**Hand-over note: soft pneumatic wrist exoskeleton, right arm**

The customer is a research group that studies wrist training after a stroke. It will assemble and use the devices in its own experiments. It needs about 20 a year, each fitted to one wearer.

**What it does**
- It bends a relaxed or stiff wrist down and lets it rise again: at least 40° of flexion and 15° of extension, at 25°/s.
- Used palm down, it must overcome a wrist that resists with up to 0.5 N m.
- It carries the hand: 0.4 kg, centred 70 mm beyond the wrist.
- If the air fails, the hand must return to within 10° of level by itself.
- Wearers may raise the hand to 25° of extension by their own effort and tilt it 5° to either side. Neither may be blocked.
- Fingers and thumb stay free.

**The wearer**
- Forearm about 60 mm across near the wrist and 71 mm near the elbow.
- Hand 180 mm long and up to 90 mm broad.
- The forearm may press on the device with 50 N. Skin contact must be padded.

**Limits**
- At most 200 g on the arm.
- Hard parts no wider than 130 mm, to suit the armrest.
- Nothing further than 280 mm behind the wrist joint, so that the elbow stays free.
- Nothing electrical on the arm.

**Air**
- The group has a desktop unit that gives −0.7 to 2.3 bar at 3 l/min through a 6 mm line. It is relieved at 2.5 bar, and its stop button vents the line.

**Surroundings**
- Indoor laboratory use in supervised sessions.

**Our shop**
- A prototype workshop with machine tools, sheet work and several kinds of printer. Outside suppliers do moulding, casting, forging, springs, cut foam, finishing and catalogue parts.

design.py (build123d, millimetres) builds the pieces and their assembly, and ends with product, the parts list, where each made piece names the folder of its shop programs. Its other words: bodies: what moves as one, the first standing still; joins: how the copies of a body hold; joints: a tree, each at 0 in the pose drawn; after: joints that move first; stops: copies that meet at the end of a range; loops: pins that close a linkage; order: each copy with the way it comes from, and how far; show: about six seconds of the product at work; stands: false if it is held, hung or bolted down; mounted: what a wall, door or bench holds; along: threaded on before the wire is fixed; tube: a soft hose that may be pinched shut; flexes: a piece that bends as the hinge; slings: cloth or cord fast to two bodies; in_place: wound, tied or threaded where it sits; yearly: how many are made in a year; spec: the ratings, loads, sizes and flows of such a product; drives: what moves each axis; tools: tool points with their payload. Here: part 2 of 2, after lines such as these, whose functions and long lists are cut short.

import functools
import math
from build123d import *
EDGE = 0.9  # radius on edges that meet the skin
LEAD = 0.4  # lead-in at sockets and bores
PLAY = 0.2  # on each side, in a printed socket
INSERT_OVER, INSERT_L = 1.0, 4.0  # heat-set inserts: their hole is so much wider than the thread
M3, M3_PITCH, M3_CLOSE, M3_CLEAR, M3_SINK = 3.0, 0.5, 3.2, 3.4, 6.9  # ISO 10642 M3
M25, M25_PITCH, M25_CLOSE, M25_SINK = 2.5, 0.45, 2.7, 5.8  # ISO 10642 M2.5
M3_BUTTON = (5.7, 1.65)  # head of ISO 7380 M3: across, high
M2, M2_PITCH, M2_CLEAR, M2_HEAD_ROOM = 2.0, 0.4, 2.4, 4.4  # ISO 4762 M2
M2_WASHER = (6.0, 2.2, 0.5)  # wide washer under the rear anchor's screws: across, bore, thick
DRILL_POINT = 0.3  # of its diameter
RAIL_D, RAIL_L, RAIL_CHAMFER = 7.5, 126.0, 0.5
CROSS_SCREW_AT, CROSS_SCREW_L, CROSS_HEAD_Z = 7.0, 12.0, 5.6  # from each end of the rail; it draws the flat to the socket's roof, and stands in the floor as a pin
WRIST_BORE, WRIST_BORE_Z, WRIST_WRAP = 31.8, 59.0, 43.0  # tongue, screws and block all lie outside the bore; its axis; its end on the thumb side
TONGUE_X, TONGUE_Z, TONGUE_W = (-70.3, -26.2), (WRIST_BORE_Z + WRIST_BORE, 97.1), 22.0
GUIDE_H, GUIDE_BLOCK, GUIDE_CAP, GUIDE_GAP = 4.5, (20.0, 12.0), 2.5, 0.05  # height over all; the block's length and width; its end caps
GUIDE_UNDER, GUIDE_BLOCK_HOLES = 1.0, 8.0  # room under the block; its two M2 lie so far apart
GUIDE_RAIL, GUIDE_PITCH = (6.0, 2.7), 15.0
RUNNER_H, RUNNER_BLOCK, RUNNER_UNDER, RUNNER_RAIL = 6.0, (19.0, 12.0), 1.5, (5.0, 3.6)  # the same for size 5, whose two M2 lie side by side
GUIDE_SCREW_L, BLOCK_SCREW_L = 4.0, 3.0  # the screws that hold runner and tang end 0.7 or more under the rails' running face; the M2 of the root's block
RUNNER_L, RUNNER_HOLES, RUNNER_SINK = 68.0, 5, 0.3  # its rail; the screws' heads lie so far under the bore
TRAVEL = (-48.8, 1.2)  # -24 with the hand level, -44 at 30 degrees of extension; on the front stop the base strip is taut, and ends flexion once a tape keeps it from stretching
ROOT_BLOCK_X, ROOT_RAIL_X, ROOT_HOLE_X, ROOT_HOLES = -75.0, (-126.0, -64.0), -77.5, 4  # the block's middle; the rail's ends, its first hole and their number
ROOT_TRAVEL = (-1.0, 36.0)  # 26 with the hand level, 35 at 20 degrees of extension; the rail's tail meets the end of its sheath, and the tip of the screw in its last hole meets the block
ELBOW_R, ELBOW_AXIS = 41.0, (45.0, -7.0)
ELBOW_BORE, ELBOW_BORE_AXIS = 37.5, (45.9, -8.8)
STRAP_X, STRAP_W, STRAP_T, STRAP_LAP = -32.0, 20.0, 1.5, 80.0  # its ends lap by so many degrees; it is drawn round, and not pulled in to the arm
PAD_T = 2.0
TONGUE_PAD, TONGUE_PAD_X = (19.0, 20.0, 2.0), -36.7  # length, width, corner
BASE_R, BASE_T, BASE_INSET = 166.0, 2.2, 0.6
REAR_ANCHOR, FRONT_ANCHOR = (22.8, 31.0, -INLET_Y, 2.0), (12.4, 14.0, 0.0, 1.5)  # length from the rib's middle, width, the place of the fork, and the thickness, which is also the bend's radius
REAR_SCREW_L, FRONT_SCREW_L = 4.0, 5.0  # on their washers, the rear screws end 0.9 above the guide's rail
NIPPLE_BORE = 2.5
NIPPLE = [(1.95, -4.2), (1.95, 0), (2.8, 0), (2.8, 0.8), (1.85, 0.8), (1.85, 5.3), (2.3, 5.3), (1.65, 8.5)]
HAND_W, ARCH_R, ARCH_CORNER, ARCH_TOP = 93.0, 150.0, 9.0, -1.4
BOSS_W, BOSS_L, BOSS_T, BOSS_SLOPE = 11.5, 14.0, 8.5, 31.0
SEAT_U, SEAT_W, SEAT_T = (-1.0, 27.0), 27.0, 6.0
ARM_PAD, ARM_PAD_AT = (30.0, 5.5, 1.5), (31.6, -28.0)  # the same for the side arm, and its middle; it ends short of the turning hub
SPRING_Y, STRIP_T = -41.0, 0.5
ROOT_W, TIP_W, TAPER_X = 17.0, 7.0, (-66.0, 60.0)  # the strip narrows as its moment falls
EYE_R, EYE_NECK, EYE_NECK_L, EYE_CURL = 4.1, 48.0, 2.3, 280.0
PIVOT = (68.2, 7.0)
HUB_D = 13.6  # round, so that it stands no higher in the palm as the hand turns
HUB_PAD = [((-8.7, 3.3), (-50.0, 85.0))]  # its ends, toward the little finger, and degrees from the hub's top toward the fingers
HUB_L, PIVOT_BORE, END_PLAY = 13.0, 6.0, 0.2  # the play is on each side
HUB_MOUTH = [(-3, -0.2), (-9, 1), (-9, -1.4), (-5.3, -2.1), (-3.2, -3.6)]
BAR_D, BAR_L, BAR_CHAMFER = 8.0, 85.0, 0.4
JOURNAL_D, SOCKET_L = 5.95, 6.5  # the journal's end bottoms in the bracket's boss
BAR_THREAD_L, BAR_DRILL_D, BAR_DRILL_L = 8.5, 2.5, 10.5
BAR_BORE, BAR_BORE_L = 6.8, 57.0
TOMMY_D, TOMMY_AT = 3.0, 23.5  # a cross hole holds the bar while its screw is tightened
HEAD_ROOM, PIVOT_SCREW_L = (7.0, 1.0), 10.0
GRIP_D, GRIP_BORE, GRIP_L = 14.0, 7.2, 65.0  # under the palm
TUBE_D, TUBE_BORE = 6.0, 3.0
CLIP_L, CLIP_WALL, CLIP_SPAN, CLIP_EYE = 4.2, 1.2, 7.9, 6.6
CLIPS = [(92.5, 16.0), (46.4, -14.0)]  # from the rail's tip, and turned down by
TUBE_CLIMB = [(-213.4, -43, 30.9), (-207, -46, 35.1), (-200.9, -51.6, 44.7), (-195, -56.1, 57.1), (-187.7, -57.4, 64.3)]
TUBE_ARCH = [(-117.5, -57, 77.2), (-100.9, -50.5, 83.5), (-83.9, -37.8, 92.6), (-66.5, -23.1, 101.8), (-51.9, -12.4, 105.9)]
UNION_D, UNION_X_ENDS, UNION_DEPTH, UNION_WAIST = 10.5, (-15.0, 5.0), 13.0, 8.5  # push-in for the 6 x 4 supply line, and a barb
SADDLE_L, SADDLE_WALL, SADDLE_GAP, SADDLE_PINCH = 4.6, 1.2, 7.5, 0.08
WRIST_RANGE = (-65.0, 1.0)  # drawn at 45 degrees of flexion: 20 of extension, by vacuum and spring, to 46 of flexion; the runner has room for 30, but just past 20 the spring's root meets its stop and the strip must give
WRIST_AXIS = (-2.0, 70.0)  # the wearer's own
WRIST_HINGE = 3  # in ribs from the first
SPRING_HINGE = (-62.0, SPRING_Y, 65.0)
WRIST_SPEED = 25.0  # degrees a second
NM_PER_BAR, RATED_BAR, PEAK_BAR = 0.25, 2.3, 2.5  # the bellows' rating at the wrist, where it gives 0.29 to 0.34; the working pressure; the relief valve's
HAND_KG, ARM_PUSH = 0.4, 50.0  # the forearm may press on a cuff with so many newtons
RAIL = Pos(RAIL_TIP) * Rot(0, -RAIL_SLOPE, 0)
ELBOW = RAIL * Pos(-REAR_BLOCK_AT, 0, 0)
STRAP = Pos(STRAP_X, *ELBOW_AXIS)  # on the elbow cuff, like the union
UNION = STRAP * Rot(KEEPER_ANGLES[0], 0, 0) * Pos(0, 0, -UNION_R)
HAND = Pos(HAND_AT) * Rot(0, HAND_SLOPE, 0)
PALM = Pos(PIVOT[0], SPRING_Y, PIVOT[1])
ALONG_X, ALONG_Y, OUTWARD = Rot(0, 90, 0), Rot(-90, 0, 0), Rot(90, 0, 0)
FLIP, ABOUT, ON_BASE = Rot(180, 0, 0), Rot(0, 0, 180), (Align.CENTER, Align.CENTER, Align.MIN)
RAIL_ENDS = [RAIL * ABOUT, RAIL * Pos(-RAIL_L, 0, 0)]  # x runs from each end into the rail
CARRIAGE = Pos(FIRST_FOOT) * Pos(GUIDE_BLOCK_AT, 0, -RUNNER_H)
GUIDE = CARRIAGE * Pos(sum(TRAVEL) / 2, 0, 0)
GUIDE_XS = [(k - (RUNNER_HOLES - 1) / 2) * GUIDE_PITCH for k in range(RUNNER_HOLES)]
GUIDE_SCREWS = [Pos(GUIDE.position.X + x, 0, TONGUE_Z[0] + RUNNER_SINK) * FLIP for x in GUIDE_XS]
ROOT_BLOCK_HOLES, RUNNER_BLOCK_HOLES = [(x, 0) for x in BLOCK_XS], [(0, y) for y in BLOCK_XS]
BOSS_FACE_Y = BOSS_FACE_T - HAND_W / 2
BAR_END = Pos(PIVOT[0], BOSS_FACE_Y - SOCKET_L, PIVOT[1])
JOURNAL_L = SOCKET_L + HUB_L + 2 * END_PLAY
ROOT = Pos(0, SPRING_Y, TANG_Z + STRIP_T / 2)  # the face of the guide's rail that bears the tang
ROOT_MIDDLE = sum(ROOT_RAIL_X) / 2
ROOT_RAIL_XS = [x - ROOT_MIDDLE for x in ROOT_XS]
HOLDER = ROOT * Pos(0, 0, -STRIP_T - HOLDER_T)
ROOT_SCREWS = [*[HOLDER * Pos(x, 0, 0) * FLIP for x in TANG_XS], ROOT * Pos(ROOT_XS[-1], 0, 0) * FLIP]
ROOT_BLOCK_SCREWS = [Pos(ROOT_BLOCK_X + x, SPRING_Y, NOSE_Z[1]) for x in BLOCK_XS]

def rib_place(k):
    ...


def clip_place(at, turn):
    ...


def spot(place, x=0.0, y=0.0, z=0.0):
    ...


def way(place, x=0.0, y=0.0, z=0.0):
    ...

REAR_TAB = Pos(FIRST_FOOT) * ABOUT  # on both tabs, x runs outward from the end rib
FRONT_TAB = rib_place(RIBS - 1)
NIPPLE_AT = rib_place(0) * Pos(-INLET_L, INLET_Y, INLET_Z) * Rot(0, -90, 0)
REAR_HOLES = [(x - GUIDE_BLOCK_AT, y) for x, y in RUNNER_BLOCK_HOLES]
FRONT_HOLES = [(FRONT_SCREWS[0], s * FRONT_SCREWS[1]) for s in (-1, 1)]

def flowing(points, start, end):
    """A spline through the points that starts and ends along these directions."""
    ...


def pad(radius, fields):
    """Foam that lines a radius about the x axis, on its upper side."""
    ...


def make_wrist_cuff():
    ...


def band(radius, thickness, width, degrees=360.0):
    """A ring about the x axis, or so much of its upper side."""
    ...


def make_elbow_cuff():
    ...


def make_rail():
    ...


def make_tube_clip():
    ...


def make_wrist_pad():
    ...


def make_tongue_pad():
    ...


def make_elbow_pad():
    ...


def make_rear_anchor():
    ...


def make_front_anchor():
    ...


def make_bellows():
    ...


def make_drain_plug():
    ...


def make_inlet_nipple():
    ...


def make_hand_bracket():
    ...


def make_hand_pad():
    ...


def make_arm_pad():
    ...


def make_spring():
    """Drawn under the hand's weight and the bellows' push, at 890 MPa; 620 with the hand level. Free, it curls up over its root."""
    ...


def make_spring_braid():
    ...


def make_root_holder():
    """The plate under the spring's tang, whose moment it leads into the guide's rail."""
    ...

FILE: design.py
def make_tip_hub():
    """The palm pivot's bearing. The spring's eye is bonded round its barrel, in a pocket that the bracket's boss shuts."""
    mouth = Plane.XZ.offset(SPRING_Y - BOSS_FACE_Y - END_PLAY)
    with BuildPart() as hub:
        with BuildSketch(mouth):
            Circle(HUB_D / 2)
        extrude(amount=-HUB_L)
        fillet(hub.edges().filter_by(Axis.Y, reverse=True), EDGE - LEAD)
        # pocket and mouth for the eye
        with BuildSketch(mouth):
            Circle(EYE_R + STRIP_T + PLAY)
            Polygon(*HUB_MOUTH, align=None)
            Circle(EYE_R - PLAY / 2, mode=Mode.SUBTRACT)
        extrude(amount=mouth.origin.Y - TIP_W / 2 - PLAY, mode=Mode.SUBTRACT)
        with Locations(Pos(mouth.origin) * Pos(0, HUB_L, 0) * ALONG_Y):
            CounterSinkHole(PIVOT_BORE / 2, PIVOT_BORE / 2 + LEAD, counter_sink_angle=90)
    return hub.part


def make_hub_pad():
    return pad(HUB_D / 2 + PAD_T, HUB_PAD)


def make_palm_bar():
    with BuildPart() as bar:
        with BuildSketch(Plane.XZ) as half:
            Polygon((0, 0), (JOURNAL_D / 2, 0), (JOURNAL_D / 2, JOURNAL_L), (BAR_D / 2, JOURNAL_L), (BAR_D / 2, BAR_L), (0, BAR_L), align=None)
            chamfer([half.vertices().sort_by_distance(corner)[0] for corner in ((JOURNAL_D / 2, 0), (BAR_D / 2, BAR_L))], BAR_CHAMFER)
        revolve(axis=Axis.Z)
        with BuildSketch(Plane.XZ):
            Polygon((0, 0), (M3 / 2, 0), (M3 / 2, BAR_THREAD_L), (BAR_DRILL_D / 2, BAR_THREAD_L), (BAR_DRILL_D / 2, BAR_DRILL_L), (0, BAR_DRILL_L + DRILL_POINT * BAR_DRILL_D), align=None)
            Polygon((0, BAR_L - BAR_BORE_L - DRILL_POINT * BAR_BORE), (BAR_BORE / 2, BAR_L - BAR_BORE_L), (BAR_BORE / 2, BAR_L), (0, BAR_L), align=None)
        revolve(axis=Axis.Z, mode=Mode.SUBTRACT)
        with Locations(Pos(0, 0, TOMMY_AT) * ALONG_X):
            Hole(TOMMY_D / 2)
    return bar.part


def ring(outer, bore, length):
    with BuildPart() as piece:
        with BuildSketch():
            Circle(outer / 2)
            Circle(bore / 2, mode=Mode.SUBTRACT)
        extrude(amount=length)
    return piece.part


def make_palm_grip():
    return ring(GRIP_D, GRIP_BORE, GRIP_L)


# ---- standard parts

def make_strap():
    with BuildPart() as strap:
        add([band(ELBOW_R, STRAP_T, STRAP_W), band(ELBOW_R + STRAP_T, STRAP_T, STRAP_W, STRAP_LAP)])
    return strap.part


def make_guide_rail(length, section, thread, xs):
    with BuildPart() as rail:
        Box(length, *section, align=ON_BASE)
        with Locations(*[(x, 0) for x in xs]):
            Hole(thread / 2)
    return rail.part


def make_guide_block(height, plan, under, rail, holes):
    (length, width), (rail_w, rail_h) = plan, rail
    with BuildPart() as block:
        with Locations((0, 0, under)):
            Box(length - 2 * GUIDE_CAP, width, height - under, align=ON_BASE)
            Box(length, width - PLAY, height - under - PLAY, align=ON_BASE)
        Box(length, rail_w + 2 * GUIDE_GAP, rail_h + GUIDE_GAP, align=ON_BASE, mode=Mode.SUBTRACT)
        with Locations(*[(*hole, rail_h + GUIDE_GAP) for hole in holes]):
            Cylinder(M2 / 2, height, align=ON_BASE, mode=Mode.SUBTRACT)
    return block.part


def make_air_tube():
    """From the union's barb through both clips; the arch from there to the nipple bows out as the carriage draws back."""
    union, barb_l = ELBOW * UNION, NIPPLE[-1][1] - NIPPLE[3][1]
    start, leave = spot(union, UNION_X_ENDS[1]), spot(union, UNION_X_ENDS[1] + barb_l + 0.5)
    barb, end = spot(NIPPLE_AT, z=NIPPLE[-1][1] + 0.5), spot(NIPPLE_AT, z=NIPPLE[3][1])
    clips = [spot(clip_place(*c), y=-CLIP_SPAN) for c in CLIPS]
    between = (Vector(clips[0]) + Vector(clips[1])) / 2
    with BuildPart() as tube:
        with BuildLine() as route:
            first = Line(start, leave)
            last = Line(barb, end)
            add(flowing([leave, *TUBE_CLIMB, clips[0], between, clips[1], *TUBE_ARCH, barb], first % 1, last % 0))
        with BuildSketch(Plane(start, z_dir=first % 0)):
            Circle(TUBE_D / 2)
            Circle(TUBE_BORE / 2, mode=Mode.SUBTRACT)
        sweep(path=route.wire())
        # both ends are stretched over their barbs
        with Locations(union * Pos(UNION_X_ENDS[1], 0, 0) * ALONG_X, NIPPLE_AT * Pos(0, 0, NIPPLE[3][1])):
            Cylinder(NIPPLE[4][0], barb_l, align=ON_BASE, mode=Mode.SUBTRACT)
    return tube.part


def make_union():
    (rear, front), r, waist = UNION_X_ENDS, UNION_D / 2, SADDLE_L / 2 + PLAY
    socket = [(rear + UNION_DEPTH, NIPPLE_BORE / 2), (rear + UNION_DEPTH, TUBE_D / 2), (rear, TUBE_D / 2), (rear, r), (rear + 1.2, r), (rear + 1.2, r - 1.5), (rear + 2.6, r - 1.5), (rear + 2.6, r)]
    barb = [(front + z - NIPPLE[-4][1], radius) for radius, z in NIPPLE[-4:]]
    with BuildPart() as union:
        with BuildSketch():
            Polygon(*socket, (-waist, r), (-waist, UNION_WAIST / 2), (waist, UNION_WAIST / 2), (waist, r), (front, r), *barb, (barb[-1][0], NIPPLE_BORE / 2), align=None)
        revolve(axis=Axis.X)
    return union.part


def screw(d, length, head, key, socket):
    """head: the head's outline as radius and height, from the shank up; socket: its top and depth."""
    with BuildPart() as piece:
        with BuildSketch(Plane.XZ):
            Polygon((0, -length), (0.39 * d, -length), (d / 2, 0.12 * d - length), *head, (0, socket[0]), align=None)
        revolve(axis=Axis.Z)
        with BuildSketch(Plane.XY.offset(socket[0])):
            RegularPolygon(key / 2, 6, major_radius=False)
        extrude(amount=-socket[1], mode=Mode.SUBTRACT)
    return piece.part


def make_countersunk_screw(length):
    return screw(M3, length, [(M3 / 2, -1.86), (3.36, 0)], 2, (0, 1.3))


def make_guide_screw():
    return screw(M25, GUIDE_SCREW_L, [(M25 / 2, -1.55), (2.8, 0)], 1.5, (0, 1.1))


def make_anchor_screw(length):
    return screw(M2, length, [(M2 / 2, 0), (1.9, 0), (1.9, 2)], 1.5, (2, 1))


def make_washer():
    return ring(*M2_WASHER)


def make_button_screw(length):
    across, high = M3_BUTTON
    return screw(M3, length, [(M3 / 2, 0), (across / 2, 0), (across / 2, 0.25), (2.6, 0.66), (2.0, 1.25), (1.2, high)], 2, (high, 1))


def make_insert(thread):
    with BuildPart() as piece:
        Cylinder((thread + INSERT_OVER) / 2, INSERT_L, align=(Align.CENTER, Align.CENTER, Align.MAX))
        Hole(thread / 2)
    return piece.part


if __name__ == "__main__":
    clip, tab_insert = make_tube_clip(), make_insert(M2)
    cross_screw, guide_screw = make_countersunk_screw(CROSS_SCREW_L), make_guide_screw()
    block_screw, front_screw, root_screw = make_anchor_screw(BLOCK_SCREW_L), make_anchor_screw(FRONT_SCREW_L), make_button_screw(GUIDE_SCREW_L)
    rear_screw, rear_washer = make_anchor_screw(REAR_SCREW_L), make_washer()
    assembly = Compound(children=[
        Location() * make_wrist_cuff(),  # Wrist cuff-1
        ELBOW * make_elbow_cuff(),  # Elbow cuff-1
        RAIL * make_rail(),  # Rail-1
        *[end * Pos(CROSS_SCREW_AT, 0, CROSS_HEAD_Z) * cross_screw for end in RAIL_ENDS],  # Cross screw, thread lock
        *[clip_place(*c) * clip for c in CLIPS],  # Tube clip
        Pos(0, 0, WRIST_BORE_Z) * make_wrist_pad(),  # Wrist pad-1
        Pos(TONGUE_PAD_X, 0, TONGUE_Z[0] - PAD_T) * make_tongue_pad(),  # Tongue pad-1
        ELBOW * Pos(0, *ELBOW_BORE_AXIS) * FLIP * make_elbow_pad(),  # Elbow pad-1
        ELBOW * STRAP * make_strap(),  # Strap-1
        GUIDE * make_guide_rail(RUNNER_L, RUNNER_RAIL, M25, GUIDE_XS),  # Guide rail-1
        CARRIAGE * make_guide_block(RUNNER_H, RUNNER_BLOCK, RUNNER_UNDER, RUNNER_RAIL, RUNNER_BLOCK_HOLES),  # Guide block-1
        *[place * guide_screw for place in GUIDE_SCREWS],  # Guide screw, thread lock
        Location() * make_bellows(),  # Bellows-1
        FRONT_TAB * make_drain_plug(),  # Drain plug-1
        NIPPLE_AT * make_inlet_nipple(),  # Inlet nipple-1
        REAR_TAB * make_rear_anchor(),  # Rear anchor-1
        FRONT_TAB * make_front_anchor(),  # Front anchor-1
        *[REAR_TAB * Pos(*hole, REAR_ANCHOR[3]) * rear_washer for hole in REAR_HOLES],  # Rear washer
        *[REAR_TAB * Pos(*hole, REAR_ANCHOR[3] + M2_WASHER[2]) * rear_screw for hole in REAR_HOLES],  # Rear screw, thread lock
        *[FRONT_TAB * Pos(*hole, FRONT_ANCHOR[3]) * front_screw for hole in FRONT_HOLES],  # Front screw, thread lock
        *[FRONT_TAB * Pos(hole) * tab_insert for hole in FRONT_HOLES],  # Tab insert
        HAND * make_hand_bracket(),  # Hand bracket-1
        HAND * Pos(sum(SEAT_U) / 2, 0, -SEAT_T - PAD_T) * make_hand_pad(),  # Hand pad-1
        HAND * Pos(ARM_PAD_AT[0], -HAND_W / 2, ARM_PAD_AT[1]) * ALONG_Y * Rot(0, 0, BOSS_SLOPE) * make_arm_pad(),  # Arm pad-1
        Pos(0, SPRING_Y, 0) * make_spring(),  # Spring-1
        Pos(0, SPRING_Y, 0) * make_spring_braid(),  # Spring braid-1
        ROOT * Pos(ROOT_MIDDLE, 0, 0) * make_guide_rail(ROOT_RAIL_X[1] - ROOT_RAIL_X[0], GUIDE_RAIL, M3, ROOT_RAIL_XS),  # Root guide rail-1
        ROOT * Pos(ROOT_BLOCK_X, 0, 0) * make_guide_block(GUIDE_H, GUIDE_BLOCK, GUIDE_UNDER, GUIDE_RAIL, ROOT_BLOCK_HOLES),  # Root guide block-1
        *[place * block_screw for place in ROOT_BLOCK_SCREWS],  # Block screw, thread lock
        HOLDER * make_root_holder(),  # Root holder-1
        *[place * root_screw for place in ROOT_SCREWS],  # Root screw, thread lock
        PALM * make_tip_hub(),  # Tip hub-1
        PALM * Rot(0, 0, -90) * make_hub_pad(),  # Hub pad-1
        BAR_END * ALONG_Y * make_palm_bar(),  # Palm bar-1
        BAR_END * Pos(0, JOURNAL_L + PLAY, 0) * ALONG_Y * make_palm_grip(),  # Palm grip-1
        Pos(PIVOT[0], HEAD_ROOM[1] - BOSS_T - HAND_W / 2, PIVOT[1]) * OUTWARD * make_button_screw(PIVOT_SCREW_L),  # Pivot screw, thread lock-1
        Location() * make_air_tube(),  # Air tube-1
        ELBOW * UNION * make_union(),  # Tube union-1
    ])

GREY = "#98a4b6 plastic"
RAIL_UP, RAIL_BACK = way(RAIL, z=1), way(RAIL, x=-1)


def made(name, material, finish, **more):
    return {name: {"folder": name.lower().replace(" ", "_"), "material": material, "finish": finish, **more}}


def tapped(d, pitch, holes, top, bottom):
    return [{"male": False, "d": d, "pitch": pitch, "from": [*hole, top], "to": [*hole, bottom]} for hole in holes]


def guide(name, size, length, moment, grams, rail_threads, block_threads):
    """A ball guide's rail and block; grams: of each."""
    unit = {"bought": f"miniature ball guide, {size}, long block, tapped rail {length:.0f} long, stainless, {moment} N m static pitch and yaw moment", "material": "stainless steel 420", "finish": "stainless steel"}
    return {f"{name} rail": {**unit, "grams": grams[0], "threads": rail_threads},
            f"{name} block": {**unit, "grams": grams[1], "threads": block_threads}}


def root_out(wrist):
    """How far the spring's root is out, at this angle of the hinge, when the bar keeps its place in the palm."""
    bar = Vector(WRIST_AXIS) + (Vector(PIVOT) - Vector(WRIST_AXIS)).rotate(Axis.Z, -wrist)
    root = Vector(SPRING_HINGE[0], SPRING_HINGE[2])
    return round(bar.X - root.X - math.sqrt((Vector(PIVOT) - root).length ** 2 - (bar.Y - root.Y) ** 2), 1)


def screws(kind, count=1):
    return [f"{kind} screw, thread lock-{k + 1}" for k in range(count)]


def put(*copies, start=None, travel=None):
    return {"put": list(copies), **({"from": start, "travel": travel} if start else {})}


product = {
    "name": "Soft pneumatic wrist exoskeleton",
    "yearly": 20,
    "pieces": {
        **made("Wrist cuff", "PA12", GREY),
        **made("Elbow cuff", "PA12", GREY),
        **made("Rail", "aluminium 6061-T6", "#929cab anodised aluminium"),
        **made("Tube clip", "PA12", GREY, flexible=True),
        **made("Wrist pad", "foam", "black foam"),
        **made("Tongue pad", "foam", "black foam"),
        **made("Elbow pad", "foam", "black foam"),
        **made("Hand pad", "foam", "black foam"),
        **made("Arm pad", "foam", "black foam"),
        **made("Hub pad", "foam", "black foam"),
        **made("Bellows", "resin", "black rubber", flexible=True),
        **made("Drain plug", "resin", "black rubber"),
        **made("Inlet nipple", "aluminium 6061-T6", "aluminium"),
        **made("Rear anchor", "aluminium 5052-H32", "black anodised aluminium"),
        **made("Front anchor", "aluminium 5052-H32", "black anodised aluminium"),
        **made("Hand bracket", "PA12", GREY),
        **made("Spring", "stainless spring steel 301", "stainless steel", flexible=True),
        **made("Root holder", "aluminium 6061-T6", "aluminium"),
        **made("Tip hub", "PA12", GREY),
        **made("Palm bar", "aluminium 6061-T6", "aluminium"),
        **made("Palm grip", "foam", "black foam"),
        **guide("Guide", "size 5", RUNNER_L, 2.3, (8.0, 4.0),
                tapped(M25, M25_PITCH, [(x, 0) for x in GUIDE_XS], 0, RUNNER_RAIL[1]), tapped(M2, M2_PITCH, RUNNER_BLOCK_HOLES, RUNNER_H, RUNNER_RAIL[1] + GUIDE_GAP)),
        **guide("Root guide", "wide size 3", ROOT_RAIL_X[1] - ROOT_RAIL_X[0], 1.6, (6.7, 3.4),
                tapped(M3, M3_PITCH, [(x, 0) for x in ROOT_RAIL_XS], 0, GUIDE_RAIL[1]), tapped(M2, M2_PITCH, ROOT_BLOCK_HOLES, GUIDE_H, GUIDE_RAIL[1] + GUIDE_GAP)),
        "Strap": {"bought": "hook-and-loop strap 20 x 320, back to back, loop side inward", "material": "fabric", "finish": "light grey fabric", "grams": 3},
        "Spring braid": {"bought": "silicone-coated expandable braided sleeving, 6 to 12 bore", "material": "silicone", "finish": "#8e9bad rubber", "grams": 3.5},
        "Air tube": {"bought": "silicone air tube 6 x 3, 70 Shore A, -0.9 to 2.5 bar", "material": "silicone", "finish": "#dbe4ee plastic", "tube": TUBE_D, "grams": 6},
        "Tube union": {"bought": "straight union, 6 mm push-in to barb for 3 bore, -1 to 10 bar", "material": "PBT-GF30", "finish": "dark grey plastic", "grams": 3},
        "Tab insert": {"bought": "INSERT M2x4"},
        "Cross screw, thread lock": {"bought": "ISO10642 M3x12", "finish": "stainless steel"},
        "Guide screw, thread lock": {"bought": "ISO10642 M2.5x4", "finish": "stainless steel"},
        "Rear washer": {"bought": "wide washer M2, 2.2 x 6 x 0.5, A2", "material": "stainless steel 304", "finish": "blackened steel", "grams": 0.1},
        "Rear screw, thread lock": {"bought": "ISO4762 M2x4", "finish": "blackened steel"},
        "Front screw, thread lock": {"bought": "ISO4762 M2x5", "finish": "blackened steel"},
        "Block screw, thread lock": {"bought": "ISO4762 M2x3", "finish": "blackened steel"},
        "Root screw, thread lock": {"bought": "ISO7380 M3x4", "finish": "stainless steel"},
        "Pivot screw, thread lock": {"bought": "ISO7380 M3x10", "finish": "stainless steel"},
    },
    "bodies": {
        "forearm": ["Wrist cuff-1"],
        "carriage": ["Guide block-1", "Rear anchor-1", "Rear washer-1", "Rear washer-2", *screws("Rear", 2), "Inlet nipple-1", "Air tube-1"],
        "hand": ["Bellows-1", "Drain plug-1", "Front anchor-1", *screws("Front", 2), "Tab insert-1", "Tab insert-2", "Hand bracket-1", "Hand pad-1", "Arm pad-1", "Palm bar-1", "Palm grip-1", *screws("Pivot")],
        # the spring's tang is clamped fast to the sliding rail
        "root": ["Root guide rail-1", "Root holder-1", *screws("Root", 3)],
        "palm": ["Spring-1", "Spring braid-1", "Tip hub-1", "Hub pad-1"],
    },
    "joins": [
        *[[copy, "Bellows-1", "glue"] for copy in ("Rear anchor-1", "Front anchor-1", "Inlet nipple-1", "Drain plug-1")],
        ["Air tube-1", "Inlet nipple-1", "press"], ["Air tube-1", "Tube union-1", "press"],
        ["Strap-1", "Elbow cuff-1", "glue"], ["Tube union-1", "Elbow cuff-1", "snap"], ["Tube clip-1", "Rail-1", "clamp"], ["Tube clip-2", "Rail-1", "clamp"],
        # the knurled inserts are melted in
        ["Tab insert-1", "Hand bracket-1", "press"], ["Tab insert-2", "Hand bracket-1", "press"],
        ["Wrist pad-1", "Wrist cuff-1", "glue"], ["Tongue pad-1", "Wrist cuff-1", "glue"], ["Elbow pad-1", "Elbow cuff-1", "glue"], ["Hand pad-1", "Hand bracket-1", "glue"],
        ["Palm grip-1", "Palm bar-1", "press"], ["Tip hub-1", "Spring-1", "glue"],
        ["Arm pad-1", "Hand bracket-1", "glue"], ["Hub pad-1", "Tip hub-1", "glue"],
    ],

    "joints": [
        {"name": "runner", "type": "slide", "on": "forearm", "moves": "carriage", "at": spot(CARRIAGE, z=RUNNER_RAIL[1]), "axis": [1, 0, 0], "range": list(TRAVEL)},
        # the wrist has no pin: the bellows' seven folds bend, which is here one turn under the rib on which they centre
        # the hand also deviates 10 degrees to each side, by bending the bellows and twisting the spring's first leg; it is no joint here
        {"name": "wrist", "type": "hinge", "on": "carriage", "moves": "hand", "at": spot(rib_place(WRIST_HINGE), z=BASE_T / 2), "axis": [0, 1, 0], "range": list(WRIST_RANGE), "flexes": "Bellows-1"},
        # the wearer's hand draws this slide out as it rises, by the bar that lies in its palm
        {"name": "root", "type": "slide", "on": "forearm", "moves": "root", "at": spot(ROOT, ROOT_BLOCK_X, 0, GUIDE_RAIL[1]), "axis": [1, 0, 0], "range": list(ROOT_TRAVEL), "after": {"wrist": WRIST_RANGE[0]}},
        # the strip bends all along, so its tip rises further back than on this hinge, and the root slides a little further
        {"name": "spring", "type": "hinge", "on": "root", "moves": "palm", "at": SPRING_HINGE, "axis": [0, 1, 0], "range": [-45, 1], "flexes": "Spring-1"},
    ],
    # the palm pivot has no stop, and follows the hand
    "loops": [{"name": "palm pivot", "between": ["hand", "palm"], "at": spot(PALM), "axis": [0, 1, 0]}],
    # the soft tube is fast to the union and to the nipple, and its arch folds as the carriage draws back
    "slings": [["Air tube-1", "forearm", "carriage"]],
    "stops": [{"joint": "runner", "at": at, "between": ["Guide block-1", "Wrist cuff-1"]} for at in TRAVEL]
    + [{"joint": "root", "at": at, "between": pair} for at, pair in zip(ROOT_TRAVEL, (["Root guide rail-1", "Wrist cuff-1"], [screws("Root", 3)[-1], "Root guide block-1"]))],
    # In flexion the bellows gives 0.68 to 0.78 N m about the wrist at the working pressure: after the spring 0.36 to 0.39 are left on the hand, and with its weight, palm down, 0.57 to 0.67.
    # In extension vacuum gives 0.13 N m, and the spring the rest
    # Supply: -0.7 to 2.3 bar and 3 litres a minute at the tube union, from a desktop unit that holds pumps, valves, pressure sensor, relief valve and stop button.
    # Its stop button vents the line, and the spring lifts the hand back. Nothing electric is worn, so there are no cables.
    "drives": [{"joint": "wrist", "by": ["Rear anchor-1", "Bellows-1"], "rated": NM_PER_BAR * RATED_BAR, "peak": NM_PER_BAR * PEAK_BAR, "speed": WRIST_SPEED}],
    # the payload is the wearer's hand, which the spring carries; all of it is put on the bar
    "tools": [{"on": "Palm bar-1", "at": [PIVOT[0], 0, PIVOT[1]], "payload_kg": HAND_KG}],
    "order": [
        put("Wrist cuff-1"),
        put("Guide rail-1", "Guide block-1", start=(0, 0, 1), travel=10),
        put(*screws("Guide", RUNNER_HOLES), start=(0, 0, -1), travel=10),
        put("Rail-1", start=RAIL_BACK, travel=30),
        put("Tube clip-2", start=RAIL_BACK, travel=RAIL_L),
        put("Tube clip-1", start=RAIL_BACK, travel=RAIL_L),
        put("Elbow cuff-1", start=RAIL_BACK, travel=60),
        put(*screws("Cross", 2), start=RAIL_UP, travel=15),
        {"group": "spring", "steps": [
            put("Spring-1"),
            {"put": ["Spring braid-1"], "along": "Spring-1"},
            put("Tip hub-1", start=(0, 1, 0), travel=15),
            put("Hub pad-1", start=(0, 0, 1), travel=8),
            put("Root guide rail-1", "Root guide block-1", start=(0, 0, 1), travel=8),
            put("Root holder-1", start=(0, 0, -1), travel=8),
            put(*screws("Root", 3), start=(0, 0, -1), travel=8)]},
        put("@spring", start=(1, 0, 0), travel=70),
        put(*screws("Block", 2), start=(0, 0, 1), travel=8),
        put("Palm bar-1", start=(0, 1, 0), travel=25),
        {"group": "bracket", "steps": [put("Hand bracket-1"), put("Tab insert-1", "Tab insert-2", start=way(FRONT_TAB, z=1), travel=8), put("Hand pad-1", start=way(HAND, z=-1), travel=15), put("Arm pad-1", start=(0, 1, 0), travel=15)]},
        put("@bracket", start=(0, -1, 0), travel=12),
        put(*screws("Pivot"), start=(0, -1, 0), travel=15),
        put("Palm grip-1", start=(0, 1, 0), travel=80),
        # the bellows is sealed and proved as a unit, and comes off by its four screws
        {"group": "bellows", "steps": [
            put("Bellows-1"),
            put("Drain plug-1", start=way(FRONT_TAB, z=-1), travel=6),
            put("Rear anchor-1", start=way(rib_place(0), z=-1), travel=20),
            put("Front anchor-1", start=way(FRONT_TAB, z=-1), travel=20),
            put("Inlet nipple-1", start=way(NIPPLE_AT, z=1), travel=25)]},
        put("@bellows", start=(0, 0, 1), travel=30),
        put("Rear washer-1", "Rear washer-2", start=(0, 0, 1), travel=8),
        put(*screws("Rear", 2), start=(0, 0, 1), travel=8),
        put(*screws("Front", 2), start=way(FRONT_TAB, z=1), travel=10),
        {"put": ["Strap-1"], "in_place": "threaded"},
        put("Tube union-1", start=way(ELBOW * UNION, z=-1), travel=15),
        {"put": ["Air tube-1"], "in_place": "threaded"},
        put("Wrist pad-1", "Tongue pad-1", start=(0, 0, -1), travel=20),
        put("Elbow pad-1", start=RAIL_UP, travel=15),
    ],
    "show": [{"move": {"wrist": angle, "root": root_out(angle)}, "seconds": seconds} for angle, seconds in ((WRIST_RANGE[0], 2.6), (0, 2.6), (-25, 1), (0, 1))],
    "stands": False,
    "mounted": ["Wrist cuff-1"],  # worn: the forearm lies between the two cuffs
    "spec": {
        "grams": 150,
        "loads": [{"in": "Bellows-1", "bar": PEAK_BAR}, {"on": "Elbow cuff-1", "newtons": ARM_PUSH, "way": [0, 0, -1], "at": spot(ELBOW, 0, ELBOW_BORE_AXIS[0], ELBOW_BORE_AXIS[1] - ELBOW_BORE)}],
        "flows": [{"of": "air", "bar": PEAK_BAR, "in": spot(ELBOW * UNION, UNION_X_ENDS[0] + 1), "out": spot(FRONT_TAB, 0, 0, 19), "bore": NIPPLE_BORE}],
    },
}
